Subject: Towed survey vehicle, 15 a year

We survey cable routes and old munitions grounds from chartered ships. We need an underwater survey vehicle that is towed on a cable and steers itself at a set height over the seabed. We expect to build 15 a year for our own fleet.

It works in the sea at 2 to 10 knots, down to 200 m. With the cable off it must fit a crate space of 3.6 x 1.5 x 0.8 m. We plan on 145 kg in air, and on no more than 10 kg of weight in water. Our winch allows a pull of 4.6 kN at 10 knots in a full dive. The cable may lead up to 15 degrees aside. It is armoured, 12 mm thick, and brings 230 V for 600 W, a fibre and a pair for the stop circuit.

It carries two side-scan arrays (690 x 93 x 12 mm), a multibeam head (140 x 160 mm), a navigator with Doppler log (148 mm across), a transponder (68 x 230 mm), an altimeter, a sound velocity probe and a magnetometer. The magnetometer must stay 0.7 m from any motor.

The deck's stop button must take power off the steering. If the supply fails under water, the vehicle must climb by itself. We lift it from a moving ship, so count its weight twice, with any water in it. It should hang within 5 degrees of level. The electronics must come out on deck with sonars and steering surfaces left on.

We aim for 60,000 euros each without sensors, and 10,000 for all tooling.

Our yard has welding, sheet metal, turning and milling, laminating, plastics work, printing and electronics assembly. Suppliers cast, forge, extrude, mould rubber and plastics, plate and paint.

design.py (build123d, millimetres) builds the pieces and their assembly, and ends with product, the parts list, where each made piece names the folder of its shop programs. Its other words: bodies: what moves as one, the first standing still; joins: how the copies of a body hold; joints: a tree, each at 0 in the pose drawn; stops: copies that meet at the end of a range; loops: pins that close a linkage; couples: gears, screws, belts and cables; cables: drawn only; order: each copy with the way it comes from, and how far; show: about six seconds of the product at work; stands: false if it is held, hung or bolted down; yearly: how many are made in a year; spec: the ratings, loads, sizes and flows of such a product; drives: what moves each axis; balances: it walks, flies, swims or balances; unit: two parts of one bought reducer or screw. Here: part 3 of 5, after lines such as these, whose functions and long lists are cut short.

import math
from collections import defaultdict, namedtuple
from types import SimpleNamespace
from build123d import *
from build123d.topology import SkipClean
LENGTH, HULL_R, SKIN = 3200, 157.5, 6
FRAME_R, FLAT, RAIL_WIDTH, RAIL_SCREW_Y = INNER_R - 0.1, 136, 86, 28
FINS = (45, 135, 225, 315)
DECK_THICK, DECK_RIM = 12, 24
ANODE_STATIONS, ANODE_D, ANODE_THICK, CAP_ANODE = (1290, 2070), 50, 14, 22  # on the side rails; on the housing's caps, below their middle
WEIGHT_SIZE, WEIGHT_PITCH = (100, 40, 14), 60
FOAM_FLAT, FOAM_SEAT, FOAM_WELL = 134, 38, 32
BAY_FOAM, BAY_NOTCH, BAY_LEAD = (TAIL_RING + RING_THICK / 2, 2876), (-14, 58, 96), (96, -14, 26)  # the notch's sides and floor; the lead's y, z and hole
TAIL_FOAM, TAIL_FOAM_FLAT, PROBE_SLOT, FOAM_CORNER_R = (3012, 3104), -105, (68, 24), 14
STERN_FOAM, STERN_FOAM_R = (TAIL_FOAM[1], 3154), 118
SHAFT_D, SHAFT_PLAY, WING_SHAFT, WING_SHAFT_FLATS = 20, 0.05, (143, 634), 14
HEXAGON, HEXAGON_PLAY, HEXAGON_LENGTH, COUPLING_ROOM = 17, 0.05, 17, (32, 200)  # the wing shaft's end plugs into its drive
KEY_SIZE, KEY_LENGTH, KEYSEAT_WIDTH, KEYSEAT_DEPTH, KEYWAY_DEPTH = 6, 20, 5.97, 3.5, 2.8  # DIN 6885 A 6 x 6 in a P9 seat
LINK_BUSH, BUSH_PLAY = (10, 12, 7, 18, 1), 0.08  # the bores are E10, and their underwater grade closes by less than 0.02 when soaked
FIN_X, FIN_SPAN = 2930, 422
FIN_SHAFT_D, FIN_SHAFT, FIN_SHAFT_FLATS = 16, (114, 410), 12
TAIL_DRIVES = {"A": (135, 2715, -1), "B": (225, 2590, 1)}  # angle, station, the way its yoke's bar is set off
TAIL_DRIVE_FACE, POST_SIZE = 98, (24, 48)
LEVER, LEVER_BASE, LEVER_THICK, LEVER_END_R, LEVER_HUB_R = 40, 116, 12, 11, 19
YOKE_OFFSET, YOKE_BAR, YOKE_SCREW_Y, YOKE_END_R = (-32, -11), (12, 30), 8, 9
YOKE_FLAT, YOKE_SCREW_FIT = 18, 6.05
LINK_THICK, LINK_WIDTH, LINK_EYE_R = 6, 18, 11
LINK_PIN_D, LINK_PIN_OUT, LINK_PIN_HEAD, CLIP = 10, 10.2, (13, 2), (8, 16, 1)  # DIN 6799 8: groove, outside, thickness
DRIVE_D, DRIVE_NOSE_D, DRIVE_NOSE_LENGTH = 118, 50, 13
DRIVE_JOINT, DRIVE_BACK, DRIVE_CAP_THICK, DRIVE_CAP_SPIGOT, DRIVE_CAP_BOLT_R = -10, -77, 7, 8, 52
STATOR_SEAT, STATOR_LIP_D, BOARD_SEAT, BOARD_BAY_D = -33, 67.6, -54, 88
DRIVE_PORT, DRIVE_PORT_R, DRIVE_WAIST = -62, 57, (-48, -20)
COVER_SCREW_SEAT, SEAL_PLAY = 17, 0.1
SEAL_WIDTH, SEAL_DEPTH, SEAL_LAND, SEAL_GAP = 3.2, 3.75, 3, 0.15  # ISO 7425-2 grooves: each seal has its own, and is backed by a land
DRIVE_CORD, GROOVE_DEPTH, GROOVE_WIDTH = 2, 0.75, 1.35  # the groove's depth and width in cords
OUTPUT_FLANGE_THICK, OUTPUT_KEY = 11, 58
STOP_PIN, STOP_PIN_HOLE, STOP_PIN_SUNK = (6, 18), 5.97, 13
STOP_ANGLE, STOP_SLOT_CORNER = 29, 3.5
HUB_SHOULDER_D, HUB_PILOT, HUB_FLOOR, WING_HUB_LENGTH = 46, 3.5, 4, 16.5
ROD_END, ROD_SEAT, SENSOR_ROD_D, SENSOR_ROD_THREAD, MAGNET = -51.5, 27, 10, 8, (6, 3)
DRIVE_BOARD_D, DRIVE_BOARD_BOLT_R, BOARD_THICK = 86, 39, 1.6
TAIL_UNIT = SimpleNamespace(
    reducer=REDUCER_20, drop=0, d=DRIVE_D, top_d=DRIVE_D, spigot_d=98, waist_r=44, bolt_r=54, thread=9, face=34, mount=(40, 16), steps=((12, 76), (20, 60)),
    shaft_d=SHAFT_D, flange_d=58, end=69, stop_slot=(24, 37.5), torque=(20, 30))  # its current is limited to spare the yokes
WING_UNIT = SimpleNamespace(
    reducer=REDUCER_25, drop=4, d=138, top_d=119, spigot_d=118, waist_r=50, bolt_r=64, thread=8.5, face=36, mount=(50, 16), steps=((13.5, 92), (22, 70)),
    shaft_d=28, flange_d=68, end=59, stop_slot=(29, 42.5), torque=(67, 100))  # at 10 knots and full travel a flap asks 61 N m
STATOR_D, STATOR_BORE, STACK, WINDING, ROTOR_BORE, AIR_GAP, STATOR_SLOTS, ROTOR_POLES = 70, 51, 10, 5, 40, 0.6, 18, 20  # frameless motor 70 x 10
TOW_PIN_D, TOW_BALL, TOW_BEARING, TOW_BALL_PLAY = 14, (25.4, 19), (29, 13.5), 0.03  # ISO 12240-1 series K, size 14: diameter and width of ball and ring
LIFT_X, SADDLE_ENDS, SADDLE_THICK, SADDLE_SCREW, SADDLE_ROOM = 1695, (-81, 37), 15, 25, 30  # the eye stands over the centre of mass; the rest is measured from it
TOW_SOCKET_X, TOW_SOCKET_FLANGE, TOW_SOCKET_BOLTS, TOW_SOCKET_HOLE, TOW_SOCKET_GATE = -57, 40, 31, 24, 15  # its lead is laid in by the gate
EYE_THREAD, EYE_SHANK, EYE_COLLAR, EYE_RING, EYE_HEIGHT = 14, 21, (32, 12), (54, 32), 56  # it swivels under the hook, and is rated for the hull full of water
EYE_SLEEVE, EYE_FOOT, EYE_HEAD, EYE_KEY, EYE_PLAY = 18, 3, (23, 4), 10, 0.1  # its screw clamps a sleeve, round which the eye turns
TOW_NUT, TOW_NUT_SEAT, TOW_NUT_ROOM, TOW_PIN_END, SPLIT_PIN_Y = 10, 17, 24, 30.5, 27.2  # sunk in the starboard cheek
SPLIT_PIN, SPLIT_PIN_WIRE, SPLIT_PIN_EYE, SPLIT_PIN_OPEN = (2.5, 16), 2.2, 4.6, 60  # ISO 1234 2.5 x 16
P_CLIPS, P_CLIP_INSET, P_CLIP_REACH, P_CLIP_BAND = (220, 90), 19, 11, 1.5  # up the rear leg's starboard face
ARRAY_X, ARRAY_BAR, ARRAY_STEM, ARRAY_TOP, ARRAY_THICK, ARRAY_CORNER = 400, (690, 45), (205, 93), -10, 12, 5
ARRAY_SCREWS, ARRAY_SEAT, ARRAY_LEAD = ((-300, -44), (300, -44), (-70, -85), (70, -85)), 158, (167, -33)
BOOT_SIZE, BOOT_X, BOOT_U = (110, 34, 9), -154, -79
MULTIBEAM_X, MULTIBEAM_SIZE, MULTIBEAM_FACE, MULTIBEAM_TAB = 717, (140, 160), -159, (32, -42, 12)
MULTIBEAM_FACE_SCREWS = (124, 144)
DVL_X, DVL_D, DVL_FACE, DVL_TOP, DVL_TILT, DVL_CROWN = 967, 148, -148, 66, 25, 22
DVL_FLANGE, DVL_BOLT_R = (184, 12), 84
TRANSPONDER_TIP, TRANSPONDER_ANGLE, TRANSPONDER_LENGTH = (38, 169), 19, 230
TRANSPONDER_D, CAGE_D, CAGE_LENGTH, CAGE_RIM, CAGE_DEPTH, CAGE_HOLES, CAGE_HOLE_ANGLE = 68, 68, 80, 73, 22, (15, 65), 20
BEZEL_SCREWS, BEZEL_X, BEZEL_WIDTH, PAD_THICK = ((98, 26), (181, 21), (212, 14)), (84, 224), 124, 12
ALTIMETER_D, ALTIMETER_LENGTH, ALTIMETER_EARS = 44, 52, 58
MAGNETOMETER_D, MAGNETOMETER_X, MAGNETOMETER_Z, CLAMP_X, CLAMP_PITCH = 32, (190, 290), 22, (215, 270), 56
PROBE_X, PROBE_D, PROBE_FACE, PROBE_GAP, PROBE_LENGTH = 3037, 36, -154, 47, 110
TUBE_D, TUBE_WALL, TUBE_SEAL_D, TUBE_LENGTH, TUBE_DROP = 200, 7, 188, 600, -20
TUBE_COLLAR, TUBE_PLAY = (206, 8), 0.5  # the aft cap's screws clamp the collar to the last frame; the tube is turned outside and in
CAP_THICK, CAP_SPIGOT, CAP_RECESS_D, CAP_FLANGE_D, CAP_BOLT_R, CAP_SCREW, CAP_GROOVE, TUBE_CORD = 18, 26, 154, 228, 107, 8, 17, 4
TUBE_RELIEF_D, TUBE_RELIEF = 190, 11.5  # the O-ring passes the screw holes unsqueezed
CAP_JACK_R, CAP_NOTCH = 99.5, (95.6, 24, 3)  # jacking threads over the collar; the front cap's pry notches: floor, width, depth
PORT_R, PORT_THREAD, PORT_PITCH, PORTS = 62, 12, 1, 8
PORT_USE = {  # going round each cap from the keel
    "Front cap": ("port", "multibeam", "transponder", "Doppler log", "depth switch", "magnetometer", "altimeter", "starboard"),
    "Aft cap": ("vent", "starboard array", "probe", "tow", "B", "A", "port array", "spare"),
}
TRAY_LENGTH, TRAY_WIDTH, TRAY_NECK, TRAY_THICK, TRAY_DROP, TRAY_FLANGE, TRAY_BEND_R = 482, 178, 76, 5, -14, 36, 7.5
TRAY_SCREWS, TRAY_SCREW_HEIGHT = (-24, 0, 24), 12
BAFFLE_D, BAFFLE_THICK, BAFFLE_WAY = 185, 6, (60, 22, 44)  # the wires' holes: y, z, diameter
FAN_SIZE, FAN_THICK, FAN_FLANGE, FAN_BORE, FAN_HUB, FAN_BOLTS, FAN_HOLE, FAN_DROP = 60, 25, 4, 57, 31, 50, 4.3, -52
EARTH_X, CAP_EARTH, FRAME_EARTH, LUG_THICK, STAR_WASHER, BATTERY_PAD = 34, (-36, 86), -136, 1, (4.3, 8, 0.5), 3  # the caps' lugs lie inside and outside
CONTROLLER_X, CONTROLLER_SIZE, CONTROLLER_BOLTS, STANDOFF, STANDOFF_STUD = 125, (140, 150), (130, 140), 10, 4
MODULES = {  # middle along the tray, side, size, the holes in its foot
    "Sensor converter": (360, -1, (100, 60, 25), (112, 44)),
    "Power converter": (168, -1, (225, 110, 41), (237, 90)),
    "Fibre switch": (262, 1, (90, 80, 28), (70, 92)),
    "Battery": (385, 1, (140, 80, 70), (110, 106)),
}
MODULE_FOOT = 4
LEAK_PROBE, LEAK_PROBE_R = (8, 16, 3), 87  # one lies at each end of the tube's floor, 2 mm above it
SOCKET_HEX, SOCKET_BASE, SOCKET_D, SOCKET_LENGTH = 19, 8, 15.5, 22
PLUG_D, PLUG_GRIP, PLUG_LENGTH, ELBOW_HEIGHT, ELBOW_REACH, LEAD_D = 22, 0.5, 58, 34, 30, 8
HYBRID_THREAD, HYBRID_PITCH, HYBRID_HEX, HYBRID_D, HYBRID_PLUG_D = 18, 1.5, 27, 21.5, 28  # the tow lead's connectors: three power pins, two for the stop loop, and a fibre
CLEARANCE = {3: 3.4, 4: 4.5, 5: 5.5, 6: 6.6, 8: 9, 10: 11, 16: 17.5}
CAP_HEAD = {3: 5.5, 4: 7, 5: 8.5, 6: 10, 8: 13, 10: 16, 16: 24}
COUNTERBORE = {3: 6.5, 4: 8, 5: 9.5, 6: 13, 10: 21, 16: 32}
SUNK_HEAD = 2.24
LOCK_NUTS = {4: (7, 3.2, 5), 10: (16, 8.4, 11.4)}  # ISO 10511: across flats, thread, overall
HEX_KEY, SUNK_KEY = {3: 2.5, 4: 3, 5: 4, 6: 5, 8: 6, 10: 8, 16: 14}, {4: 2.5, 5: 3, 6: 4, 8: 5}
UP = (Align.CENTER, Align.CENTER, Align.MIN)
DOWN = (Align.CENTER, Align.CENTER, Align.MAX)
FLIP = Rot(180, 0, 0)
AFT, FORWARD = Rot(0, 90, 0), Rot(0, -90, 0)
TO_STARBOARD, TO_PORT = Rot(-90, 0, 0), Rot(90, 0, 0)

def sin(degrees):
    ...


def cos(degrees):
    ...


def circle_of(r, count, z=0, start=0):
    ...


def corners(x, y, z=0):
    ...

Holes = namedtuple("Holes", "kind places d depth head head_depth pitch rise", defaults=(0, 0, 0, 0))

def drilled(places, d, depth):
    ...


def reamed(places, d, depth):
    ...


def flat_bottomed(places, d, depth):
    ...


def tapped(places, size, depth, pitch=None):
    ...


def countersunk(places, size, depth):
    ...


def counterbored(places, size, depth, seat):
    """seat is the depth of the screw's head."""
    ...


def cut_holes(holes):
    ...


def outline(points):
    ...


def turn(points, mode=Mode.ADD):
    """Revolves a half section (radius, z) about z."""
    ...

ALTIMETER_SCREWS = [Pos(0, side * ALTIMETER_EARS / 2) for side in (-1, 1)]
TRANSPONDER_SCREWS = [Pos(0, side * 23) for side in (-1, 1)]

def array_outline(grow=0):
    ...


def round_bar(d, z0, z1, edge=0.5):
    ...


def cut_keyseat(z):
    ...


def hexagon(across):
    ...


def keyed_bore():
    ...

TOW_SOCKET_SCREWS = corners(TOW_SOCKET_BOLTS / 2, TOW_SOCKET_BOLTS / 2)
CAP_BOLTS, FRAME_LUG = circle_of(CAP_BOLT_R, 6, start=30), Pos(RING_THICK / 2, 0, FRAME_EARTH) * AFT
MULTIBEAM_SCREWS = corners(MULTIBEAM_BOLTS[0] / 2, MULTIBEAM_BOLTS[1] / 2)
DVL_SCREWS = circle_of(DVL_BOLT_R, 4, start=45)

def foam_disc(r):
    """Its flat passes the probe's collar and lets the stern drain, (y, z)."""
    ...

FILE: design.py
def probe_slot():
    width, top = PROBE_SLOT
    with BuildSketch() as slot:
        with Locations((0, top)):
            RectangleRounded(width, top - TAIL_FOAM_FLAT + FOAM_CORNER_R + 1, FOAM_CORNER_R, align=(Align.CENTER, Align.MAX))
    return slot.sketch


def bay_outline():
    with BuildSketch() as octagon:
        RegularPolygon(FOAM_FLAT, 8, major_radius=False, rotation=22.5)
    return octagon.sketch


def bay_notches():
    """Ways under the four rails for the links and for a key on the yokes' screws."""
    y0, y1, floor = BAY_NOTCH
    with BuildSketch() as notches:
        with Locations(*[Rot(0, 0, angle) * Pos((y0 + y1) / 2, floor) for angle in FINS]):
            RectangleRounded(y1 - y0, FOAM_FLAT - floor + FOAM_CORNER_R + 1, FOAM_CORNER_R, align=(Align.CENTER, Align.MIN))
    return notches.sketch


BAY_HOLES = [flat_bottomed([Pos(BAY_FOAM[1], *BAY_LEAD[:2]) * AFT], BAY_LEAD[2], BAY_FOAM[1] - BAY_FOAM[0])]


def make_slab(ends, shape, openings=None, holes=()):
    with BuildPart() as slab:
        extrude(Plane.YZ.offset(ends[0]) * shape, ends[1] - ends[0], dir=(1, 0, 0))
        if openings:
            extrude(Plane.YZ * openings, LENGTH, dir=(1, 0, 0), mode=Mode.SUBTRACT)
        cut_holes(holes)
    return slab.part


def make_bay_foam():
    return make_slab(BAY_FOAM, bay_outline(), bay_notches(), BAY_HOLES)


def make_tail_foam():
    return make_slab(TAIL_FOAM, foam_disc(FRAME_R), probe_slot())


def make_stern_foam():
    return make_slab(STERN_FOAM, foam_disc(STERN_FOAM_R))


# ---------------------------------------------------------------- drive
def spigot(d, root, end, cord, groove):
    """Half section of a sealed spigot, from its shoulder to its end."""
    r, way, floor, half = d / 2 - SEAL_PLAY / 2, math.copysign(1, end - root), d / 2 - GROOVE_DEPTH * cord, GROOVE_WIDTH * cord / 2
    return [(r, root), (r, groove - way * half), (floor, groove - way * half), (floor, groove + way * half), (r, groove + way * half), (r, end - way * 0.8), (r - 0.8, end)]


DRIVE_R, COVER_GROOVE, DRIVE_CAP_GROOVE = DRIVE_D / 2, DRIVE_JOINT / 2, DRIVE_BACK + DRIVE_CAP_SPIGOT / 2
DRIVE_CAP_BOLTS, BOARD_BOLTS = circle_of(DRIVE_CAP_BOLT_R, 6), circle_of(DRIVE_BOARD_BOLT_R, 3)
DRIVE_SOCKET = Pos(0, -DRIVE_PORT_R, DRIVE_PORT) * TO_PORT


def motor_end(unit):
    """The frame of the motor, the board, the cap and the sensor rod."""
    return Pos(0, 0, -unit.drop)


def cover_bolts(unit, z):
    return circle_of(unit.bolt_r, 6, z)


def reducer_bolts(reducer, z):
    return circle_of(reducer.bolt_r, 12, z)


def output_bolts(reducer, z):
    return circle_of(reducer.output_bolt_r, reducer.output_bolts, z, 180 / reducer.output_bolts)


def input_bolts(reducer, z):
    return [Pos(0, 0, z) * FLIP * p for p in circle_of(reducer.input_bolt_r, 6)]


def housing_outside(unit):
    back, low, high, r = DRIVE_BACK - unit.drop, DRIVE_WAIST[0] - unit.drop, DRIVE_WAIST[1], unit.d / 2
    body = [(DRIVE_R - 0.5, back), (DRIVE_R, back + 0.5), (DRIVE_R, low), (unit.waist_r, low), (unit.waist_r, high), (r, high), (r, DRIVE_JOINT)]
    return body + spigot(unit.spigot_d, DRIVE_JOINT, 0, DRIVE_CORD, COVER_GROOVE)


def reducer_seat(reducer):
    r, floor = reducer.d / 2, -reducer.depth - 1
    return [(r + 0.5, 0), (r, -0.5), (r, floor), (STATOR_LIP_D / 2, floor)]


def motor_seat(unit):
    stator, bay = STATOR_D / 2 + 0.025, BOARD_BAY_D / 2
    return [(r, z - unit.drop) for r, z in ((STATOR_LIP_D / 2, STATOR_SEAT), (stator, STATOR_SEAT), (stator, BOARD_SEAT + 0.5), (stator + 0.5, BOARD_SEAT),
                                            (bay, BOARD_SEAT), (bay, DRIVE_BACK + 2), (bay + 0.7, DRIVE_BACK))]


def housing_holes(unit):
    back, socket = motor_end(unit), motor_end(unit) * DRIVE_SOCKET
    return [
        tapped(reducer_bolts(unit.reducer, 0), unit.reducer.screw, unit.thread),
        tapped(cover_bolts(unit, DRIVE_JOINT) + [back * Pos(0, 0, DRIVE_BACK) * FLIP * p for p in DRIVE_CAP_BOLTS], 4, 10.5),
        tapped([back * Pos(0, 0, BOARD_SEAT) * FLIP * p for p in BOARD_BOLTS], 3, 7.5),
        flat_bottomed([socket * Pos(0, 0, DRIVE_R - DRIVE_PORT_R)], 24, DRIVE_R - DRIVE_PORT_R),
        tapped([socket], PORT_THREAD, DRIVE_PORT_R - BOARD_BAY_D / 2 + 2, PORT_PITCH),
    ]


def make_turned(section, holes=()):
    with BuildPart() as piece:
        turn(section)
        cut_holes(holes)
    return piece.part


def make_housing(unit):
    return make_turned(housing_outside(unit) + reducer_seat(unit.reducer) + motor_seat(unit), housing_holes(unit))


def make_drive_housing():
    return make_housing(TAIL_UNIT)


def make_wing_drive_housing():
    return make_housing(WING_UNIT)


def output_top(unit):
    return unit.reducer.face + OUTPUT_FLANGE_THICK


def seal_grooves(unit):
    """Where each begins, behind the land at the cover's nose."""
    return [unit.face + DRIVE_NOSE_LENGTH - k * (SEAL_LAND + SEAL_WIDTH) for k in (2, 1)]


def cover_outside(unit):
    r, top, nose_r, nose = unit.d / 2, unit.top_d / 2, DRIVE_NOSE_D / 2 - 0.05, unit.face + DRIVE_NOSE_LENGTH
    ledge = [(r, COVER_SCREW_SEAT), (top, COVER_SCREW_SEAT)] if top < r else []
    return [(r, DRIVE_JOINT), *ledge, (top, unit.face - 0.5), (top - 0.5, unit.face), (nose_r, unit.face), (nose_r, nose - 1), (nose_r - 1, nose)]


def cover_inside(unit):
    land, nose = unit.shaft_d / 2 + SEAL_GAP, unit.face + DRIVE_NOSE_LENGTH
    points = [(unit.spigot_d / 2 + 0.7, DRIVE_JOINT), (unit.spigot_d / 2, DRIVE_JOINT + 2)]
    for height, d in (*unit.steps, (output_top(unit) + 1, 2 * land)):
        points += [(points[-1][0], height), (d / 2, height)]
    return points + [(land, nose - 0.5), (land + 0.3, nose)]


def cover_holes(unit):
    if unit.top_d < unit.d:
        bolts = drilled(cover_bolts(unit, COVER_SCREW_SEAT), CLEARANCE[4], COVER_SCREW_SEAT - DRIVE_JOINT)
    else:
        bolts = counterbored(cover_bolts(unit, unit.face), 4, unit.face - DRIVE_JOINT, unit.face - COVER_SCREW_SEAT)
    return [bolts, tapped(corners(*unit.mount, unit.face), 6, 14)]


def stop_slot(unit):
    """Its top. The output's stop pin meets its ends 4 degrees beyond the controller's range."""
    apex = -STOP_PIN[0] / 2 / sin(STOP_ANGLE)
    with BuildSketch(Plane.XY.offset(output_top(unit) - 1.5)) as slot:
        Circle(unit.stop_slot[1])
        Circle(unit.stop_slot[0], mode=Mode.SUBTRACT)
        add(outline([(0, apex)] + [(side * DRIVE_R * sin(STOP_ANGLE), apex + DRIVE_R * cos(STOP_ANGLE)) for side in (1, -1)]), mode=Mode.INTERSECT)
        fillet(slot.vertices(), STOP_SLOT_CORNER)
    return slot.sketch


def make_cover(unit):
    with BuildPart() as cover:
        turn(cover_outside(unit) + cover_inside(unit)[::-1])
        with Locations(*[(0, 0, z) for z in seal_grooves(unit)]):
            Cylinder(unit.shaft_d / 2 + SEAL_DEPTH, SEAL_WIDTH, align=UP, mode=Mode.SUBTRACT)
        extrude(stop_slot(unit), OUTPUT_FLANGE_THICK, dir=(0, 0, -1), mode=Mode.SUBTRACT)
        cut_holes(cover_holes(unit))
    return cover.part


def make_drive_cover():
    return make_cover(TAIL_UNIT)


def make_wing_drive_cover():
    return make_cover(WING_UNIT)


DRIVE_END = DRIVE_BACK - DRIVE_CAP_THICK
DRIVE_CAP_SECTION = ([(0, DRIVE_END), (DRIVE_R - 1, DRIVE_END), (DRIVE_R, DRIVE_END + 1), (DRIVE_R, DRIVE_BACK)]
                     + spigot(BOARD_BAY_D, DRIVE_BACK, DRIVE_BACK + DRIVE_CAP_SPIGOT, DRIVE_CORD, DRIVE_CAP_GROOVE)
                     + [(BOARD_BAY_D / 2 - 6, DRIVE_BACK + DRIVE_CAP_SPIGOT), (BOARD_BAY_D / 2 - 6, DRIVE_BACK), (0, DRIVE_BACK)])
DRIVE_CAP_SCREWS = [Pos(0, 0, DRIVE_END) * FLIP * p for p in DRIVE_CAP_BOLTS]
DRIVE_CAP_JACKS = [Pos(0, 0, DRIVE_END) * FLIP * p for p in circle_of(DRIVE_CAP_BOLT_R, 3, start=30)]  # its own screws push it off here
DRIVE_CAP_HOLES = [countersunk(DRIVE_CAP_SCREWS, 4, DRIVE_CAP_THICK), tapped(DRIVE_CAP_JACKS, 4, DRIVE_CAP_THICK)]


def make_drive_cap():
    return make_turned(DRIVE_CAP_SECTION, DRIVE_CAP_HOLES)

ROD_THREAD_LENGTH, ROD_RELIEF, HEXAGON_RELIEF = 9, 2.5, 1


def output_bore(unit):
    """The seat of the sensor rod, and the recess over the reducer's shaft."""
    r, face, seat = unit.reducer.shaft_d / 2 + 0.5, unit.reducer.face, ROD_SEAT - unit.drop
    well = [(SENSOR_ROD_D / 2 + 0.25, seat), (SENSOR_ROD_D / 2 + 0.25, face + 2)] if seat > face + 2 else []
    return [(0, seat), *well, (r, face + 2), (r, face - 1.5)]


def output_back(unit):
    r, face = unit.reducer.recess_d / 2 - 0.02, unit.reducer.face
    return [(r - 0.4, face - 1.5), (r, face - 1.1), (r, face), (unit.flange_d / 2, face)]


def output_front(unit):
    r, top = (unit.shaft_d - SHAFT_PLAY) / 2, output_top(unit)
    return [(unit.flange_d / 2, top), (r + 1, top), (r, top + 1), (r, unit.end - 2), (r - 0.7, unit.end), (0, unit.end)]


def stop_pin_seat(unit):
    return Pos(0, unit.flange_d / 2 - STOP_PIN_SUNK, unit.reducer.face + OUTPUT_FLANGE_THICK / 2) * TO_STARBOARD


def output_holes(unit):
    return [countersunk(output_bolts(unit.reducer, output_top(unit)), 4, OUTPUT_FLANGE_THICK), reamed([stop_pin_seat(unit) * Pos(0, 0, STOP_PIN_SUNK)], STOP_PIN_HOLE, STOP_PIN_SUNK)]


def rod_hole(unit):
    return tapped([motor_end(unit) * Pos(0, 0, ROD_SEAT) * FLIP], SENSOR_ROD_THREAD, ROD_THREAD_LENGTH + 2)


def turn_output(unit):
    """Its journal is hard-chromed for the seals."""
    turn(output_bore(unit) + output_back(unit) + output_front(unit))
    cut_holes([*output_holes(unit), rod_hole(unit)])


def make_output_shaft():
    with BuildPart() as shaft:
        turn_output(TAIL_UNIT)
        cut_keyseat(OUTPUT_KEY)
    return shaft.part


def make_wing_output_shaft():
    with BuildPart() as shaft:
        turn_output(WING_UNIT)
        cut_holes([flat_bottomed([Pos(0, 0, WING_UNIT.end)], HEXAGON, HEXAGON_LENGTH + HEXAGON_RELIEF)])
        extrude(Pos(0, 0, WING_UNIT.end) * hexagon(HEXAGON), HEXAGON_LENGTH, dir=(0, 0, -1), mode=Mode.SUBTRACT)
    return shaft.part


def hub_screw_seat(unit):
    """The wing's screws lie too far out for a cup, and pass the whole hub."""
    return unit.reducer.input - (WING_HUB_LENGTH if unit is WING_UNIT else HUB_FLOOR)


def hub_outside(unit):
    r, shoulder = ROTOR_BORE / 2 - 0.015, STATOR_SEAT - unit.drop + 2
    end = min(shoulder - STACK - 4, hub_screw_seat(unit))
    return [(r - 0.3, end), (r, end + 0.5), (r, shoulder), (HUB_SHOULDER_D / 2, shoulder), (HUB_SHOULDER_D / 2, unit.reducer.input + HUB_PILOT)]


def hub_pilot(reducer):
    r, top = reducer.input_d / 2 + 0.02, reducer.input + HUB_PILOT
    return [(r + 0.4, top), (r, top - 0.4), (r, reducer.input), (reducer.bore / 2, reducer.input)]


def hub_cup(unit):
    seat, end, r = hub_screw_seat(unit), hub_outside(unit)[0][1], unit.reducer.input_d / 2
    return [(unit.reducer.bore / 2, seat)] + ([(r, seat), (r, end)] if seat > end else [])


def hub_holes(unit):
    return [drilled([p * FLIP for p in input_bolts(unit.reducer, unit.reducer.input)], 3.2, unit.reducer.input - hub_screw_seat(unit))]


def make_hub(unit):
    return make_turned(hub_outside(unit) + hub_pilot(unit.reducer) + hub_cup(unit), hub_holes(unit))


def make_rotor_hub():
    return make_hub(TAIL_UNIT)


def make_wing_rotor_hub():
    return make_hub(WING_UNIT)


SENSOR_ROD_SECTION = (round_bar(SENSOR_ROD_D, ROD_END, 0)[:3] + [(SENSOR_ROD_D / 2, ROD_SEAT), (SENSOR_ROD_THREAD / 2 - 0.9, ROD_SEAT), (SENSOR_ROD_THREAD / 2 - 0.9, ROD_SEAT + ROD_RELIEF), (SENSOR_ROD_THREAD / 2, ROD_SEAT + ROD_RELIEF)]
                      + round_bar(SENSOR_ROD_THREAD, 0, ROD_SEAT + ROD_THREAD_LENGTH, 0.9)[3:])
MAGNET_SEAT = flat_bottomed([Pos(0, 0, ROD_END) * FLIP], MAGNET[0] + 0.1, MAGNET[1])


def make_sensor_rod():
    """Brings the output's angle back through the hollow reducer."""
    return make_turned(SENSOR_ROD_SECTION, [MAGNET_SEAT])


COIL_INNER, COIL_OUTER = STATOR_BORE / 2 + 1.3, STATOR_D / 2 - 2
COIL_R = (COIL_INNER + COIL_OUTER) / 2
PHASES = [Rot(0, 0, 180 + (k + 0.5) * 360 / STATOR_SLOTS) * Pos(COIL_R, 0) for k in (-1, 0, 1)]
BOARD_HOLE, PHASE_WIRE, PHASE_HOLE = 3.2, 1.8, 2.1
HALL_WAY, HALL_WAY_D = (25, -19), 9.5  # the Hall sensors' plug comes up through the board


def make_drive_board():
    with BuildPart() as board:
        Cylinder(DRIVE_BOARD_D / 2, BOARD_THICK, align=UP)
        cut_holes([drilled([Pos(0, 0, BOARD_THICK) * p for p in places], d, BOARD_THICK) for places, d in ((BOARD_BOLTS, BOARD_HOLE), (PHASES, PHASE_HOLE), ([Pos(*HALL_WAY)], HALL_WAY_D))])
    return board.part


# ---------------------------------------------------------------- tail linkage. Levers lie on z = 0, their ends toward +y.
POST_LENGTH = FLAT - TAIL_DRIVE_FACE
POST_HOLES = [drilled([Pos(0, side * TAIL_UNIT.mount[1], POST_LENGTH) for side in (-1, 1)], CLEARANCE[6], POST_LENGTH)]


def make_drive_post():
    with BuildPart() as post:
        Box(*POST_SIZE, POST_LENGTH, align=UP)
        cut_holes(POST_HOLES)
    return post.part


def belted(circles):
    """The outline that a belt takes round circles (x, y, radius), given anticlockwise."""
    runs = []
    for (xa, ya, ra), (xb, yb, rb) in zip(circles, circles[1:] + circles[:1]):
        out = math.degrees(math.atan2(yb - ya, xb - xa) - math.acos((ra - rb) / math.hypot(xb - xa, yb - ya)))
        runs.append((out, (xa + ra * cos(out), ya + ra * sin(out)), (xb + rb * cos(out), yb + rb * sin(out))))
    with BuildSketch() as plate:
        with BuildLine():
            for (x, y, r), (before, _, _), (out, start, end) in zip(circles, runs[-1:] + runs, runs):
                CenterArc((x, y), r, before, (out - before) % 360)
                Line(start, end)
        make_face()
    return plate.sketch


LEVER_CIRCLES = [(0, 0, LEVER_HUB_R), (0, LEVER, LEVER_END_R)]
YOKE_SCREWS = [(YOKE_OFFSET[0], YOKE_OFFSET[1] + side * YOKE_SCREW_Y) for side in (1, -1)]
LEVER_EYE = reamed([Pos(0, LEVER, LEVER_THICK)], LINK_PIN_D, LEVER_THICK)
CRANK_SCREW = Pos(0, 0, LEVER_THICK / 2) * TO_PORT
CRANK_HOLES = [LEVER_EYE, reamed([Pos(0, 0, LEVER_THICK)], SHAFT_D, LEVER_THICK), tapped([CRANK_SCREW * Pos(0, 0, LEVER_HUB_R)], 6, LEVER_HUB_R - SHAFT_D / 2 + 2)]
YOKE_CROSS_SCREW = Pos(YOKE_FLAT, 0, LEVER_THICK / 2) * AFT  # a close fit in the arm; it draws the fin shaft against the bore
YOKE_ARM_HOLES = [
    LEVER_EYE,
    reamed([Pos(0, 0, LEVER_THICK)], FIN_SHAFT_D, LEVER_THICK),
    countersunk([Pos(x, y) * face for x, y in YOKE_SCREWS for face in (Pos(0, 0, LEVER_THICK), FLIP)], 6, LEVER_THICK),  # either face may be the outer one
    drilled([YOKE_CROSS_SCREW], YOKE_SCREW_FIT, YOKE_FLAT - FIN_SHAFT_D / 2 + 2),
]


def crank_outline():
    return belted(LEVER_CIRCLES)


def yoke_arm_outline():
    with BuildSketch() as arm:
        add(belted(LEVER_CIRCLES + [(x, y, YOKE_END_R) for x, y in YOKE_SCREWS]))
        split(bisect_by=Plane.YZ.offset(YOKE_FLAT), keep=Keep.BOTTOM)
    return arm.sketch


def make_crank():
    with BuildPart() as crank:
        extrude(crank_outline(), LEVER_THICK, dir=(0, 0, 1))
        cut_holes(CRANK_HOLES)
        extrude(keyed_bore(), LEVER_THICK, dir=(0, 0, 1), mode=Mode.SUBTRACT)
    return crank.part


def make_yoke_arm():
    with BuildPart() as arm:
        extrude(yoke_arm_outline(), LEVER_THICK, dir=(0, 0, 1))
        cut_holes(YOKE_ARM_HOLES)
    return arm.part


YOKE_BAR_HOLES = [tapped([end * Pos(0, side * YOKE_SCREW_Y, LEVER_BASE) for end in (Pos(), FLIP) for side in (-1, 1)], 6, 15)]


def make_yoke_bar():
    with BuildPart() as bar:
        Box(*YOKE_BAR, 2 * LEVER_BASE)
        cut_holes(YOKE_BAR_HOLES)
    return bar.part


LINK_LENGTHS = {pair: FIN_X - station for pair, (_, station, _) in TAIL_DRIVES.items()}


def link_outline(length):
    with BuildSketch() as link:
        Rectangle(length, LINK_WIDTH, align=(Align.MIN, Align.CENTER))
        with Locations((0, 0), (length, 0)):
            Circle(LINK_EYE_R)
    return link.sketch


def link_holes(length):
    return [reamed([Pos(x, 0, LINK_THICK) for x in (0, length)], LINK_BUSH[1], LINK_THICK)]


def make_link(length):
    with BuildPart() as link:
        extrude(link_outline(length), LINK_THICK, dir=(0, 0, 1))
        cut_holes(link_holes(length))
    return link.part


def make_short_link():
    return make_link(LINK_LENGTHS["A"])


def make_long_link():
    return make_link(LINK_LENGTHS["B"])


CLIP_TOP, PIN_RUN_R, PIN_PRESS_R = -LINK_BUSH[2] - 0.2, (LINK_PIN_D - SHAFT_PLAY) / 2, LINK_PIN_D / 2 + 0.015
PIN_NECK, PIN_NECK_R = 1, LINK_PIN_D / 2 - 0.3  # an undercut between journal and seat
LINK_PIN_SECTION = (round_bar(2 * PIN_RUN_R, -LINK_PIN_OUT, 0)[:3]
                    + [(PIN_RUN_R, CLIP_TOP - CLIP[2] - 0.05), (CLIP[0] / 2, CLIP_TOP - CLIP[2] - 0.05), (CLIP[0] / 2, CLIP_TOP), (PIN_RUN_R, CLIP_TOP), (PIN_RUN_R, 0)]
                    + [(PIN_NECK_R, 0), (PIN_NECK_R, PIN_NECK), (PIN_PRESS_R, PIN_NECK), (PIN_PRESS_R, LEVER_THICK)]
                    + [(LINK_PIN_HEAD[0] / 2, LEVER_THICK)] + round_bar(LINK_PIN_HEAD[0], 0, LEVER_THICK + LINK_PIN_HEAD[1])[3:])


def make_link_pin():
    return make_turned(LINK_PIN_SECTION)


# ---------------------------------------------------------------- electronics housing. A cap's z points out of the tube, from its shoulder.
TUBE_R, TUBE_SEAT, TUBE_SHOULDER = TUBE_D / 2, CAP_SPIGOT + 1, TUBE_LENGTH - TUBE_COLLAR[1]
TUBE_MOUTH = [(TUBE_R - TUBE_WALL, TUBE_SEAT + 2), (TUBE_SEAL_D / 2, TUBE_SEAT), (TUBE_SEAL_D / 2, TUBE_RELIEF + 2.5), (TUBE_RELIEF_D / 2, TUBE_RELIEF),
              (TUBE_RELIEF_D / 2, 1), (TUBE_RELIEF_D / 2 + 0.5, 0)]
TUBE_OUTSIDE = [(TUBE_R - 0.5, 0), (TUBE_R, 0.5), (TUBE_R, TUBE_SHOULDER), (TUBE_COLLAR[0] / 2, TUBE_SHOULDER), (TUBE_COLLAR[0] / 2, TUBE_LENGTH - 0.5), (TUBE_COLLAR[0] / 2 - 0.5, TUBE_LENGTH)]
CAP_SCREWS = [Rot(0, 0, angle) * Pos(0, 0, -CAP_SCREW) * AFT for angle in FINS]  # the front cap's; z points out of the side
TUBE_SCREWS = [FLIP * p * Pos(0, 0, TUBE_R - 0.2) for p in CAP_SCREWS]
TUBE_LUG = Pos(TUBE_R, 0, CAP_SCREW) * AFT * Rot(0, 0, 90)  # on the keel, outside the O-ring
TUBE_HOLES = [countersunk(TUBE_SCREWS, 5, TUBE_WALL), tapped([TUBE_LUG], 4, TUBE_R - TUBE_RELIEF_D / 2)]


def make_electronics_tube():
    return make_turned(TUBE_MOUTH + TUBE_OUTSIDE + [(r, TUBE_LENGTH - z) for r, z in TUBE_MOUTH[::-1]], TUBE_HOLES)


def cap_section(d):
    rim = [(0, CAP_THICK), (d / 2 - 1, CAP_THICK), (d / 2, CAP_THICK - 1), (d / 2, 0)]
    pilot = [((TUBE_RELIEF_D - SEAL_PLAY) / 2, z) for z in (0, -TUBE_RELIEF)]
    return rim + pilot + spigot(TUBE_SEAL_D, -TUBE_RELIEF - 1, -CAP_SPIGOT, TUBE_CORD, -CAP_GROOVE) + [(CAP_RECESS_D / 2, -CAP_SPIGOT), (CAP_RECESS_D / 2, 0), (0, 0)]


# A cap's x points down.
CAP_PORTS = {use: port for uses in PORT_USE.values() for use, port in zip(uses, circle_of(PORT_R, PORTS, CAP_THICK, 180 / PORTS))}
TRAY_SEATS = [Pos(-TRAY_DROP - TRAY_SCREW_HEIGHT - TRAY_THICK, y) * FLIP for y in TRAY_SCREWS]
CAP_ANODE_SEAT, CAP_INNER_LUG, CAP_OUTER_LUG = Pos(CAP_ANODE, 0, CAP_THICK), Pos(CAP_EARTH[0], 0) * FLIP, Pos(CAP_EARTH[1], 0, CAP_THICK)


def cap_holes(piece):
    ports = [CAP_PORTS[use] for use in PORT_USE[piece] if use != "tow"]
    return [tapped(ports, PORT_THREAD, CAP_THICK, PORT_PITCH), tapped([CAP_ANODE_SEAT], 6, 9), tapped([CAP_INNER_LUG], 4, 7)]


FRONT_CAP_HOLES = cap_holes("Front cap") + [tapped([p * Pos(0, 0, TUBE_RELIEF_D / 2) for p in CAP_SCREWS], 5, 12.5), tapped([CAP_OUTER_LUG], 4, 7)]
AFT_CAP_HOLES = cap_holes("Aft cap") + [
    tapped([CAP_PORTS["tow"]], HYBRID_THREAD, CAP_THICK, HYBRID_PITCH),
    drilled([Pos(0, 0, CAP_THICK) * p for p in CAP_BOLTS], CLEARANCE[6], CAP_THICK),
    tapped(TRAY_SEATS, 5, 8.5),
    tapped(circle_of(CAP_JACK_R, 3, CAP_THICK), 5, CAP_THICK),  # the aft deck's screws push it off the collar here
]


def pry_notches():
    floor, width, _ = CAP_NOTCH
    with BuildSketch() as notches:
        with PolarLocations(floor, 4, start_angle=180 / PORTS):
            RectangleRounded(width, width, 6, align=(Align.MIN, Align.CENTER))
    return notches.sketch


def make_front_cap():
    with BuildPart() as cap:
        turn(cap_section(TUBE_D))
        extrude(pry_notches(), CAP_NOTCH[2], dir=(0, 0, 1), mode=Mode.SUBTRACT)
        cut_holes(FRONT_CAP_HOLES)
    return cap.part


def make_aft_cap():
    return make_turned(cap_section(CAP_FLANGE_D), AFT_CAP_HOLES)


# The tray's x runs forward from the aft cap; its top is z = 0.
TRAY_SHOULDER = CAP_SPIGOT + 6
CONTROLLER_SCREWS = corners(CONTROLLER_BOLTS[0] / 2, CONTROLLER_BOLTS[1] / 2)
TRAY_FLANGE_HOLES = [Pos(TRAY_THICK, y, TRAY_SCREW_HEIGHT + TRAY_THICK) * AFT for y in TRAY_SCREWS]
BAFFLE_SCREWS = [Pos(TRAY_LENGTH, y, TRAY_SCREW_HEIGHT + TRAY_THICK) * AFT for y in TRAY_SCREWS[::2]]
TRAY_HOLES = [
    drilled(TRAY_FLANGE_HOLES, CLEARANCE[5], TRAY_THICK),
    tapped([Pos(CONTROLLER_X, 0) * p for p in CONTROLLER_SCREWS], 3, TRAY_THICK),
    tapped([Pos(x, 0) * p for x, _, _, (a, b) in MODULES.values() for p in corners(a / 2, b / 2)] + [Pos(EARTH_X, 0), *BAFFLE_SCREWS], 4, TRAY_THICK),
]


def tray_plan(start):
    """The tray from above; its necks end that far inside its length."""
    neck, side = TRAY_NECK / 2, TRAY_WIDTH / 2
    half = [(start, neck), (TRAY_SHOULDER, neck), (TRAY_SHOULDER + 20, side), (TRAY_LENGTH - 30, side), (TRAY_LENGTH - 20, neck), (TRAY_LENGTH - start, neck)]
    return outline([(x, -y) for x, y in half] + half[::-1])


def make_tray():
    bend = TRAY_BEND_R + TRAY_THICK
    with BuildPart() as tray:
        extrude(tray_plan(bend), TRAY_THICK, dir=(0, 0, -1))
        with BuildSketch(Plane.XZ):
            with BuildLine():
                RadiusArc((bend, -TRAY_THICK), (0, TRAY_BEND_R), bend)
                Polyline((0, TRAY_BEND_R), (0, TRAY_FLANGE - TRAY_THICK), (TRAY_THICK, TRAY_FLANGE - TRAY_THICK), (TRAY_THICK, TRAY_BEND_R))
                RadiusArc((TRAY_THICK, TRAY_BEND_R), (bend, 0), -TRAY_BEND_R)
                Line((bend, 0), (bend, -TRAY_THICK))
            make_face()
            mirror(about=Plane.YZ.offset(TRAY_LENGTH / 2))
        extrude(amount=TRAY_NECK / 2, both=True)
        cut_holes(TRAY_HOLES)
    return tray.part


FAN_SCREWS = corners(FAN_BOLTS / 2, FAN_BOLTS / 2)


def baffle_outline():
    """It carries the tray's free end in the tube. The fan blows aft under the tray, and the air comes back by the wires' holes."""
    y, z, way = BAFFLE_WAY
    screws = [Pos(0, FAN_DROP) * p for p in FAN_SCREWS] + [Pos(p.position.Y, p.position.Z + TRAY_DROP) for p in BAFFLE_SCREWS]
    with BuildSketch() as baffle:
        Circle(BAFFLE_D / 2)
        for spots, d in (([(-y, z), (y, z)], way), ([(0, FAN_DROP)], FAN_BORE), (screws, CLEARANCE[4])):
            with Locations(*spots):
                Circle(d / 2, mode=Mode.SUBTRACT)
    return baffle.sketch


def make_baffle():
    with BuildPart() as baffle:
        extrude(baffle_outline(), BAFFLE_THICK, dir=(0, 0, 1))
    return baffle.part


def module_foot(name):
    _, _, size, (a, b) = MODULES[name]
    with BuildSketch() as foot:
        RectangleRounded(max(a + 12, size[0]), max(b + 12, size[1]), 3)
        with Locations(*corners(a / 2, b / 2)):
            Circle(CLEARANCE[4] / 2, mode=Mode.SUBTRACT)
    return foot.sketch


def make_battery_pad():
    """Keeps the converters' heat from the cells."""
    with BuildPart() as pad:
        extrude(module_foot("Battery"), BATTERY_PAD, dir=(0, 0, 1))
    return pad.part


def make_controller_board():
    with BuildPart() as board:
        with BuildSketch():
            Rectangle(*CONTROLLER_SIZE)
            with Locations(*CONTROLLER_SCREWS):
                Circle(BOARD_HOLE / 2, mode=Mode.SUBTRACT)
        extrude(amount=BOARD_THICK)
    return board.part


# ---------------------------------------------------------------- standard parts
# Bushes, seals, dowels and inserts are sold oversize, and are drawn at their nominal size
def shank(d, length):
    return [(d / 2, d / 10 - length), (d * 0.4, -length), (0, -length)]


def make_screw_body(section, key, top, depth):
    with BuildPart() as screw:
        turn(section)
        with BuildSketch(Plane.XY.offset(top)):
            RegularPolygon(key / 2, 6, major_radius=False)
        extrude(amount=-depth, mode=Mode.SUBTRACT)
    return screw.part


def make_cap_screw(d, length):
    r = CAP_HEAD[d] / 2
    return make_screw_body([(0, d), (r - d / 10, d), (r, d * 0.9), (r, 0), (d / 2, 0), *shank(d, length)], HEX_KEY[d], d, d / 2)


def make_sunk_screw(d, length):
    r = d * SUNK_HEAD / 2
    return make_screw_body([(0, 0), (r, 0), (d / 2, d / 2 - r), *shank(d, length)], SUNK_KEY[d], 0, d * 0.45)


def make_set_screw(d, length):
    return make_screw_body([(0, 0), (d / 2, 0), *shank(d, length)], d / 2, 0, d * 0.39)


def make_nut(d):
    across, height, _ = LOCK_NUTS[d]
    with BuildPart() as nut:
        with BuildSketch():
            RegularPolygon(across / 2, 6, major_radius=False)
        extrude(amount=height)
        Hole(d / 2)
    return nut.part


def make_lock_nut(d):
    across, height, overall = LOCK_NUTS[d]
    with BuildPart() as nut:
        add(make_nut(d))
        turn([(0, height), (across * 0.47, height), (across * 0.4, overall), (0, overall)])
        Hole(d / 2)
    return nut.part


def make_dowel(d, length):
    return make_turned(round_bar(d, 0, length, d / 10))


def make_insert(d, length):
    return make_turned([(d / 2, 0), (d / 2 + 0.5, 0), (d / 2 + 0.5, -length), (d / 2, -length)])


def make_key():
    with BuildPart() as key:
        with BuildSketch():
            SlotOverall(KEY_LENGTH, KEY_SIZE)
        extrude(amount=KEY_SIZE)
    return key.part


def make_clip():
    with BuildPart() as clip:
        with BuildSketch():
            Circle(CLIP[1] / 2)
            Circle(CLIP[0] / 2, mode=Mode.SUBTRACT)
            Polygon((0, -2.5), (CLIP[1] / 2, -4.2), (CLIP[1] / 2, 4.2), (0, 2.5), align=None, mode=Mode.SUBTRACT)
        extrude(amount=CLIP[2])
    return clip.part


def make_bush(bore, seat, length, flange, thick):
    bore += BUSH_PLAY
    return make_turned([(bore / 2, thick - length), (seat / 2 - 0.4, thick - length), (seat / 2, thick - length + 0.8), (seat / 2, 0), (flange / 2, 0), (flange / 2, thick), (bore / 2 + 0.3, thick), (bore / 2, thick - 0.3)])


def make_o_ring(seat, cord):
    with BuildPart() as ring:
        Torus(seat / 2 - GROOVE_DEPTH * cord + cord / 2, cord / 2)
    return ring.part


def make_shaft_seal(unit):
    """A ring of filled PTFE, pressed on the shaft by the O-ring behind it."""
    r, ring, half = (unit.shaft_d - SHAFT_PLAY) / 2, 1.5, SEAL_WIDTH / 2
    with BuildPart() as seal:
        turn([(r, 0.1 - half), (r + ring, 0.1 - half), (r + ring, half - 0.1), (r, half - 0.1)])
        Torus(r + SEAL_DEPTH - 0.9, 1.4)
    return seal.part


def make_split_pin():
    """Its eye stands on z = 0, and its legs are bent apart behind the tow pin."""
    leg, bent = SPLIT_PIN_WIRE / 2, SPLIT_PIN[1] - TOW_NUT
    with BuildPart() as pin:
        Cylinder(leg, TOW_NUT + 2 * leg, align=DOWN)
        with Locations(Pos(0, 0, SPLIT_PIN_EYE / 2 - 0.2) * TO_PORT):
            Torus((SPLIT_PIN_EYE - leg) / 2, leg / 2)
        with Locations(*[Pos(0, 0, -TOW_NUT - leg) * Rot(0, side * SPLIT_PIN_OPEN, 0) for side in (-1, 1)]):
            Box(leg * 0.8, leg * 1.4, bent, align=DOWN)
    return pin.part


def make_tow_bearing():
    with BuildPart() as ring:
        turn(round_bar(TOW_BEARING[0], -TOW_BEARING[1] / 2, TOW_BEARING[1] / 2))
        Sphere(TOW_BALL[0] / 2 + TOW_BALL_PLAY, mode=Mode.SUBTRACT)
    return ring.part


def make_tow_bearing_ball():
    with BuildPart() as ball:
        Sphere(TOW_BALL[0] / 2)
        Cylinder(*TOW_BALL, mode=Mode.INTERSECT)
        Hole(TOW_PIN_D / 2)
    return ball.part


def make_eye_bolt():
    """The screw with its sleeve, whose foot lies under the eye's collar."""
    (collar, rise), (head, height) = EYE_COLLAR, EYE_HEAD
    section = [(0, rise + height), (head / 2 - 1, rise + height), (head / 2, rise + height - 1), (head / 2, rise), (EYE_SLEEVE / 2, rise), (EYE_SLEEVE / 2, EYE_FOOT), (collar / 2, EYE_FOOT), (collar / 2, 0)]
    return make_screw_body([*section, (EYE_THREAD / 2, 0), *shank(EYE_THREAD, EYE_SHANK)], EYE_KEY, rise + height, EYE_THREAD / 2)


def make_lifting_eye():
    (collar, rise), (outer, inner) = EYE_COLLAR, EYE_RING
    with BuildPart() as eye:
        with Locations(Pos(0, 0, EYE_HEIGHT - outer / 2) * TO_PORT):
            Torus((outer + inner) / 4, (outer - inner) / 4)
        Cylinder(collar / 2, rise - EYE_PLAY, align=UP)
        split(bisect_by=Plane.XY.offset(EYE_FOOT + EYE_PLAY))
        cut_holes([Holes("counterbore", [Pos(0, 0, EYE_HEIGHT / 2)], EYE_SLEEVE + EYE_PLAY, EYE_HEIGHT, EYE_HEAD[0] + 1, EYE_HEIGHT / 2 - rise + EYE_PLAY)])
    return eye.part


def make_magnet():
    return make_turned(round_bar(MAGNET[0], 0, MAGNET[1], 0.15))


def make_washer(bore, d, thick):
    return make_turned([(bore / 2, 0), (d / 2, 0), (d / 2, thick), (bore / 2, thick)])


def make_standoff():
    with BuildPart() as post:
        with BuildSketch():
            RegularPolygon(2.75, 6, major_radius=False)
        extrude(amount=STANDOFF)
        Cylinder(1.5, STANDOFF_STUD, align=DOWN)
        cut_holes([drilled([Pos(0, 0, STANDOFF)], 3, 7)])
    return post.part


P_CLIP_EYE = (-P_CLIP_REACH, LEAD_D / 2 + P_CLIP_BAND)  # y, z from its screw


def make_p_clip():
    with BuildPart() as clip:
        with BuildSketch(Plane.YZ):
            with Locations((-P_CLIP_REACH, 0)):
                Rectangle(P_CLIP_REACH + 5, P_CLIP_BAND, align=Align.MIN)
            with Locations(P_CLIP_EYE):
                Circle(LEAD_D / 2 + P_CLIP_BAND)
                Circle(LEAD_D / 2, mode=Mode.SUBTRACT)
        extrude(amount=5, both=True)
        cut_holes([drilled([Pos(0, 0, P_CLIP_BAND)], CLEARANCE[4], P_CLIP_BAND)])
    return clip.part


LUG_END = Pos(0, -16, 2.5) * TO_PORT


def make_earth_lug():
    with BuildPart() as lug:
        with BuildSketch():
            Circle(4.5)
            Rectangle(4, 10, align=(Align.CENTER, Align.MAX))
            Circle(2.15, mode=Mode.SUBTRACT)
        extrude(amount=LUG_THICK)
        with Locations(LUG_END):
            Cylinder(2.3, 8, align=DOWN)
    return lug.part


# ---------------------------------------------------------------- bought units
def make_reducer_housing(reducer):
    r, bore, room, top = reducer.d / 2, reducer.shaft_d / 2 + 0.45, reducer.output_d / 2 + 0.45, reducer.face - 1
    with BuildPart() as case:
        turn([(bore, -reducer.depth), (r - 0.8, -reducer.depth), (r, 0.8 - reducer.depth), (r, 0), (reducer.flange_d / 2, 0), (reducer.flange_d / 2, reducer.flange_thick),
              (r, reducer.flange_thick), (r, top - 0.8), (r - 0.8, top), (room, top), (room, 2), (bore, 2)])
        cut_holes([drilled(reducer_bolts(reducer, reducer.flange_thick), reducer.hole, reducer.flange_thick)])
    return case.part


def output_threads(reducer):
    return drilled(output_bolts(reducer, reducer.face), 4, 6)


def input_threads(reducer):
    return drilled(input_bolts(reducer, reducer.input), 3, 4.5)


def make_reducer_output(reducer):
    bore, r, recess, face = reducer.shaft_d / 2 + 0.45, reducer.output_d / 2, reducer.recess_d / 2, reducer.face
    return make_turned([(bore, 2.3), (r, 2.3), (r, face - 0.5), (r - 0.5, face), (recess, face), (recess, face - 2), (bore, face - 2)], [output_threads(reducer)])


def make_reducer_input(reducer):
    bore, r, end, collar, top = reducer.bore / 2, reducer.shaft_d / 2, reducer.input_d / 2, -reducer.depth - 0.4, reducer.face + 1
    return make_turned([(bore, reducer.input), (end, reducer.input), (end, collar), (r, collar), (r, top), (bore, top)], [input_threads(reducer)])


def make_stator_stack():
    with BuildPart() as stack:
        with BuildSketch():
            Circle(STATOR_D / 2)
            Circle(STATOR_BORE / 2, mode=Mode.SUBTRACT)
            with PolarLocations(STATOR_BORE / 2, STATOR_SLOTS):
                Rectangle(2.4, 1.2, mode=Mode.SUBTRACT)
        extrude(amount=STACK)
    return stack.part


def make_stator_windings():
    with BuildPart() as windings:
        for root, way in ((0, -1), (STACK, 1)):
            turn([(r, root + way * z) for r, z in ((COIL_INNER, 0), (COIL_OUTER, 0), (COIL_OUTER, WINDING - 1.5), (COIL_OUTER - 1.5, WINDING), (COIL_INNER + 1.5, WINDING), (COIL_INNER, WINDING - 1.5))])
            with Locations((0, 0, root + way * WINDING)), PolarLocations(COIL_R, STATOR_SLOTS):
                Box(COIL_OUTER - COIL_INNER + 2, 1, 1.5 * WINDING, mode=Mode.SUBTRACT)
    return windings.part


def make_motor_leads():
    """Three phase wires, and the board of the Hall sensors."""
    with BuildPart() as leads:
        with BuildSketch(Plane.XY.offset(STACK + WINDING)):
            Circle(COIL_R + 2)
            Circle(STATOR_BORE / 2 + 0.4, mode=Mode.SUBTRACT)
            split(bisect_by=Plane.YZ)
        extrude(amount=1.2)
        with Locations(*[Pos(0, 0, STACK + WINDING) * p for p in PHASES]):
            Cylinder(PHASE_WIRE / 2, 15, align=UP)
        with Locations(*[Rot(0, 0, k * 240 / ROTOR_POLES) * Pos(STATOR_BORE / 2 + 0.65, 0, STACK + 0.2) for k in (-1, 0, 1)]):
            Box(1, 2.8, WINDING + 0.6, align=UP)
    return leads.part


def make_motor_rotor():
    with BuildPart() as rotor:
        with BuildSketch(Plane.XY.offset(STACK / 2)):
            Circle(STATOR_BORE / 2 - AIR_GAP)
            Circle(ROTOR_BORE / 2, mode=Mode.SUBTRACT)
            with PolarLocations(STATOR_BORE / 2 - AIR_GAP, ROTOR_POLES):
                Rectangle(5.4, 0.5, mode=Mode.SUBTRACT)
        extrude(amount=STACK / 2 + 2, both=True)
    return rotor.part


SOCKET_STEM, SOCKET_NOSE = 12, SOCKET_LENGTH - SOCKET_BASE


def add_socket(seat, d=SOCKET_D):
    """A wet-mate socket's nose with its key; a plug seats on that place."""
    with Locations(seat):
        Cylinder(d / 2, SOCKET_NOSE, align=UP)
        with Locations((d / 2, 0, 0)):
            Box(2, 2, SOCKET_NOSE, align=UP)


def make_blanking_plug(thread=PORT_THREAD, across=SOCKET_HEX):
    with BuildPart() as plug:
        extrude(hexagon(across), SOCKET_BASE)
        Cylinder(thread / 2, SOCKET_STEM, align=DOWN)
    return plug.part


def make_relief_valve():
    with BuildPart() as valve:
        add(make_blanking_plug())
        turn(round_bar(SOCKET_HEX - 3, SOCKET_BASE - 1, SOCKET_LENGTH, 1))
    return valve.part


def make_depth_switch():
    with BuildPart() as switch:
        add(make_relief_valve())
        cut_holes([drilled([Pos(0, 0, SOCKET_LENGTH)], 4, 5)])
    return switch.part


def make_bulkhead_socket(thread=PORT_THREAD, across=SOCKET_HEX, d=SOCKET_D):
    with BuildPart() as socket:
        add(make_blanking_plug(thread, across))
        add_socket(Pos(0, 0, SOCKET_BASE), d)
    return socket.part


def make_tow_socket():
    with BuildPart() as socket:
        with BuildSketch():
            RectangleRounded(TOW_SOCKET_FLANGE, TOW_SOCKET_FLANGE, 4)
            with Locations(*TOW_SOCKET_SCREWS):
                Circle(CLEARANCE[4] / 2, mode=Mode.SUBTRACT)
        extrude(amount=SOCKET_BASE)
        Cylinder(TOW_SOCKET_HOLE / 2 - 0.5, SADDLE_THICK - 1, align=DOWN)
        add_socket(Pos(0, 0, SOCKET_BASE), HYBRID_D)
    return socket.part


def make_plug(angled, d=PLUG_D, socket=SOCKET_D):
    with BuildPart() as plug:
        if angled:
            turn([(0, 0), (d / 2, 0), (d / 2, ELBOW_HEIGHT + 7), (d / 2 - 3, ELBOW_HEIGHT + 10), (0, ELBOW_HEIGHT + 10)])
            with Locations(Pos(0, 0, ELBOW_HEIGHT) * AFT):
                Cone(8, LEAD_D / 2 + 1, ELBOW_REACH, align=UP)
        else:
            turn([(0, 0), (d / 2, 0), (d / 2, 26), (d / 2 - 3, 28), (LEAD_D / 2 + 1, PLUG_LENGTH - SOCKET_BASE), (0, PLUG_LENGTH - SOCKET_BASE)])
        Cylinder((socket - PLUG_GRIP) / 2, SOCKET_NOSE, align=UP, mode=Mode.SUBTRACT)
        with Locations((socket / 2, 0, 0)):
            Box(2.2, 2.2, SOCKET_NOSE, align=UP, mode=Mode.SUBTRACT)
    return plug.part


TRANSPONDER_SOCKET = Pos(0, 0, -TRANSPONDER_LENGTH) * FLIP * Rot(0, 0, 90)
TRANSPONDER_THREADS = drilled([Pos(0, 0, -TRANSPONDER_LENGTH) * FLIP * p for p in TRANSPONDER_SCREWS], 6, 10)


def make_transponder():
    r, cage, rim = TRANSPONDER_D / 2, CAGE_D / 2, CAGE_RIM / 2
    with BuildPart() as unit:
        turn([(0, -TRANSPONDER_LENGTH), (r, -TRANSPONDER_LENGTH), (r, -CAGE_LENGTH), (rim, 2 - CAGE_LENGTH), (rim, 5 - CAGE_LENGTH), (cage, 8 - CAGE_LENGTH), (cage, 0), (cage - 2, 0), (cage - 2, -CAGE_DEPTH),
              (4.5, -CAGE_DEPTH), (4.5, -8), (0, -8)])
        cut_holes([TRANSPONDER_THREADS, drilled([Rot(0, 0, CAGE_HOLE_ANGLE + half) * Pos(cage + 1, 0, -z) * AFT for half in (0, 180) for z in CAGE_HOLES], 6, 5)])
        add_socket(TRANSPONDER_SOCKET)
    return unit.part


ALTIMETER_SOCKET, EAR_THICK = Pos(0, 0, ALTIMETER_LENGTH - PAD_THICK), 4


def make_altimeter():
    with BuildPart() as unit:
        turn(round_bar(ALTIMETER_D, -PAD_THICK, ALTIMETER_LENGTH - PAD_THICK, 1))
        with BuildSketch():
            SlotCenterToCenter(ALTIMETER_EARS, 12, rotation=90)
            with Locations(*ALTIMETER_SCREWS):
                Circle(CLEARANCE[4] / 2, mode=Mode.SUBTRACT)
        extrude(amount=EAR_THICK)
        add_socket(ALTIMETER_SOCKET)
    return unit.part


MAGNETOMETER_SOCKET = Pos(0, 0, MAGNETOMETER_X[1] - MAGNETOMETER_X[0]) * Rot(0, 0, 90)


def make_magnetometer():
    with BuildPart() as unit:
        turn(round_bar(MAGNETOMETER_D, 0, MAGNETOMETER_X[1] - MAGNETOMETER_X[0], 2))
        add_socket(MAGNETOMETER_SOCKET)
    return unit.part


MULTIBEAM_SOCKET = Pos(MULTIBEAM_SIZE[0] / 2, 0, -60) * AFT * Rot(0, 0, -90)

MULTIBEAM_THREADS = drilled([Pos(0, 0, -DECK_THICK / 2) * p for p in MULTIBEAM_SCREWS], 6, 15)


def make_multibeam():
    length, y0, y1 = MULTIBEAM_TAB
    with BuildPart() as head:
        with Locations((0, 0, MULTIBEAM_FACE)):
            Box(*MULTIBEAM_SIZE, -MULTIBEAM_FACE - DECK_THICK / 2, align=UP)
        with Locations(((MULTIBEAM_SIZE[0] + length - 1) / 2, (y0 + y1) / 2, MULTIBEAM_FACE)):  # the projector stands out aft
            Box(length - 1, y1 - y0, 36, align=UP)
        screws = [p * FLIP for p in corners(MULTIBEAM_FACE_SCREWS[0] / 2, MULTIBEAM_FACE_SCREWS[1] / 2, MULTIBEAM_FACE)]  # they hold its face
        cut_holes([MULTIBEAM_THREADS, drilled(screws, COUNTERBORE[4], 5)])
        with Locations(*[p * Pos(0, 0, -5) for p in screws]):
            add(make_cap_screw(4, 4))
        add_socket(MULTIBEAM_SOCKET)
    return head.part


DVL_SOCKET = Pos(0, 0, DVL_TOP)
DVL_THREADS = drilled([Pos(0, 0, -DECK_THICK / 2) * p for p in DVL_SCREWS], 6, DVL_FLANGE[1])


def make_doppler_log():
    with BuildPart() as unit:
        turn(round_bar(DVL_D, DVL_FACE, DVL_TOP, 2))
        with Locations((0, 0, -DECK_THICK / 2)):
            Cylinder(DVL_FLANGE[0] / 2, DVL_FLANGE[1], align=DOWN)
        with Locations(*[p * Rot(0, -DVL_TILT, 0) for p in circle_of(DVL_CROWN, 4, DVL_FACE, 45)]):  # four beams
            Box(DVL_D, DVL_D, 40, align=(Align.MIN, Align.CENTER, Align.MAX), mode=Mode.SUBTRACT)
            with Locations((27, 0, 0)):
                Cylinder(24, 1, mode=Mode.SUBTRACT)
        cut_holes([DVL_THREADS])
        add_socket(DVL_SOCKET)
    return unit.part


ARRAY_THREADS = drilled([Pos(x, u, -ARRAY_THICK) * FLIP for x, u in ARRAY_SCREWS], 5, 8.5)


def make_array():
    with BuildPart() as array:
        extrude(array_outline(), ARRAY_THICK, dir=(0, 0, -1))
        cut_holes([ARRAY_THREADS])
    return array.part


def make_array_boot():
    with BuildPart() as boot:
        with BuildSketch():
            RectangleRounded(*BOOT_SIZE[:2], 10)
        extrude(amount=BOOT_SIZE[2])
        fillet(boot.edges().group_by(Axis.Z)[-1], 5)
    return boot.part


PROBE_SOCKET = Pos(0, 0, PROBE_LENGTH) * Rot(0, 0, 135)


def make_probe():
    """Sound crosses the gap to the reflector and back."""
    with BuildPart() as probe:
        turn(round_bar(PROBE_D, 0, PROBE_LENGTH, 1))
        with PolarLocations(PROBE_D / 2 - 5, 3):
            Cylinder(2, PROBE_GAP, align=DOWN)
        turn(round_bar(PROBE_D, -PROBE_GAP - 6, -PROBE_GAP, 1))
        add_socket(PROBE_SOCKET)
    return probe.part


def make_module(name):
    with BuildPart() as module:
        extrude(module_foot(name), MODULE_FOOT, dir=(0, 0, 1))
        Box(*MODULES[name][2], align=UP)
    return module.part


def make_fan():  # it blows toward -z; its rotor is drawn as one with the frame
    with BuildPart() as fan:
        with BuildSketch(Plane.XY, Plane.XY.offset(FAN_THICK - FAN_FLANGE)):
            RectangleRounded(FAN_SIZE, FAN_SIZE, 4)
        extrude(amount=FAN_FLANGE)
        Cylinder(FAN_SIZE / 2 - 0.2, FAN_THICK, align=UP)
        cut_holes([drilled([Pos(0, 0, FAN_THICK)], FAN_BORE, FAN_THICK), drilled([Pos(0, 0, FAN_THICK) * p for p in FAN_SCREWS], FAN_HOLE, FAN_THICK)])
        Cylinder(FAN_HUB / 2, FAN_THICK - 0.5, align=UP)
        with Locations(*[p * Rot(40, 0, 0) for p in circle_of((FAN_HUB + FAN_BORE) / 4 - 1, 7, FAN_THICK / 2 + 1)]):
            Box((FAN_BORE - FAN_HUB) / 2 - 1.6, 18, 1.2)
        with PolarLocations((FAN_HUB + FAN_BORE) / 4, 3):
            Box((FAN_BORE - FAN_HUB) / 2 + 1, 3.8, 3, align=UP)
    return fan.part


def make_leak_probe():
    with BuildPart() as probe:
        with BuildSketch():
            RectangleRounded(*LEAK_PROBE[:2], 1)
        extrude(amount=LEAK_PROBE[2])
    return probe.part


def make_anode():
    return make_turned([(CLEARANCE[6] / 2, 0), (ANODE_D / 2, 0), (ANODE_D / 2 - 5, ANODE_THICK), (7, ANODE_THICK), (7, ANODE_THICK / 2), (CLEARANCE[6] / 2, ANODE_THICK / 2)])


def make_trim_weight():
    with BuildPart() as weight:
        with BuildSketch():
            RectangleRounded(*WEIGHT_SIZE[:2], 5)
            with GridLocations(WEIGHT_PITCH, 0, 2, 1):
                Circle(CLEARANCE[6] / 2, mode=Mode.SUBTRACT)
        extrude(amount=WEIGHT_SIZE[2])
    return weight.part
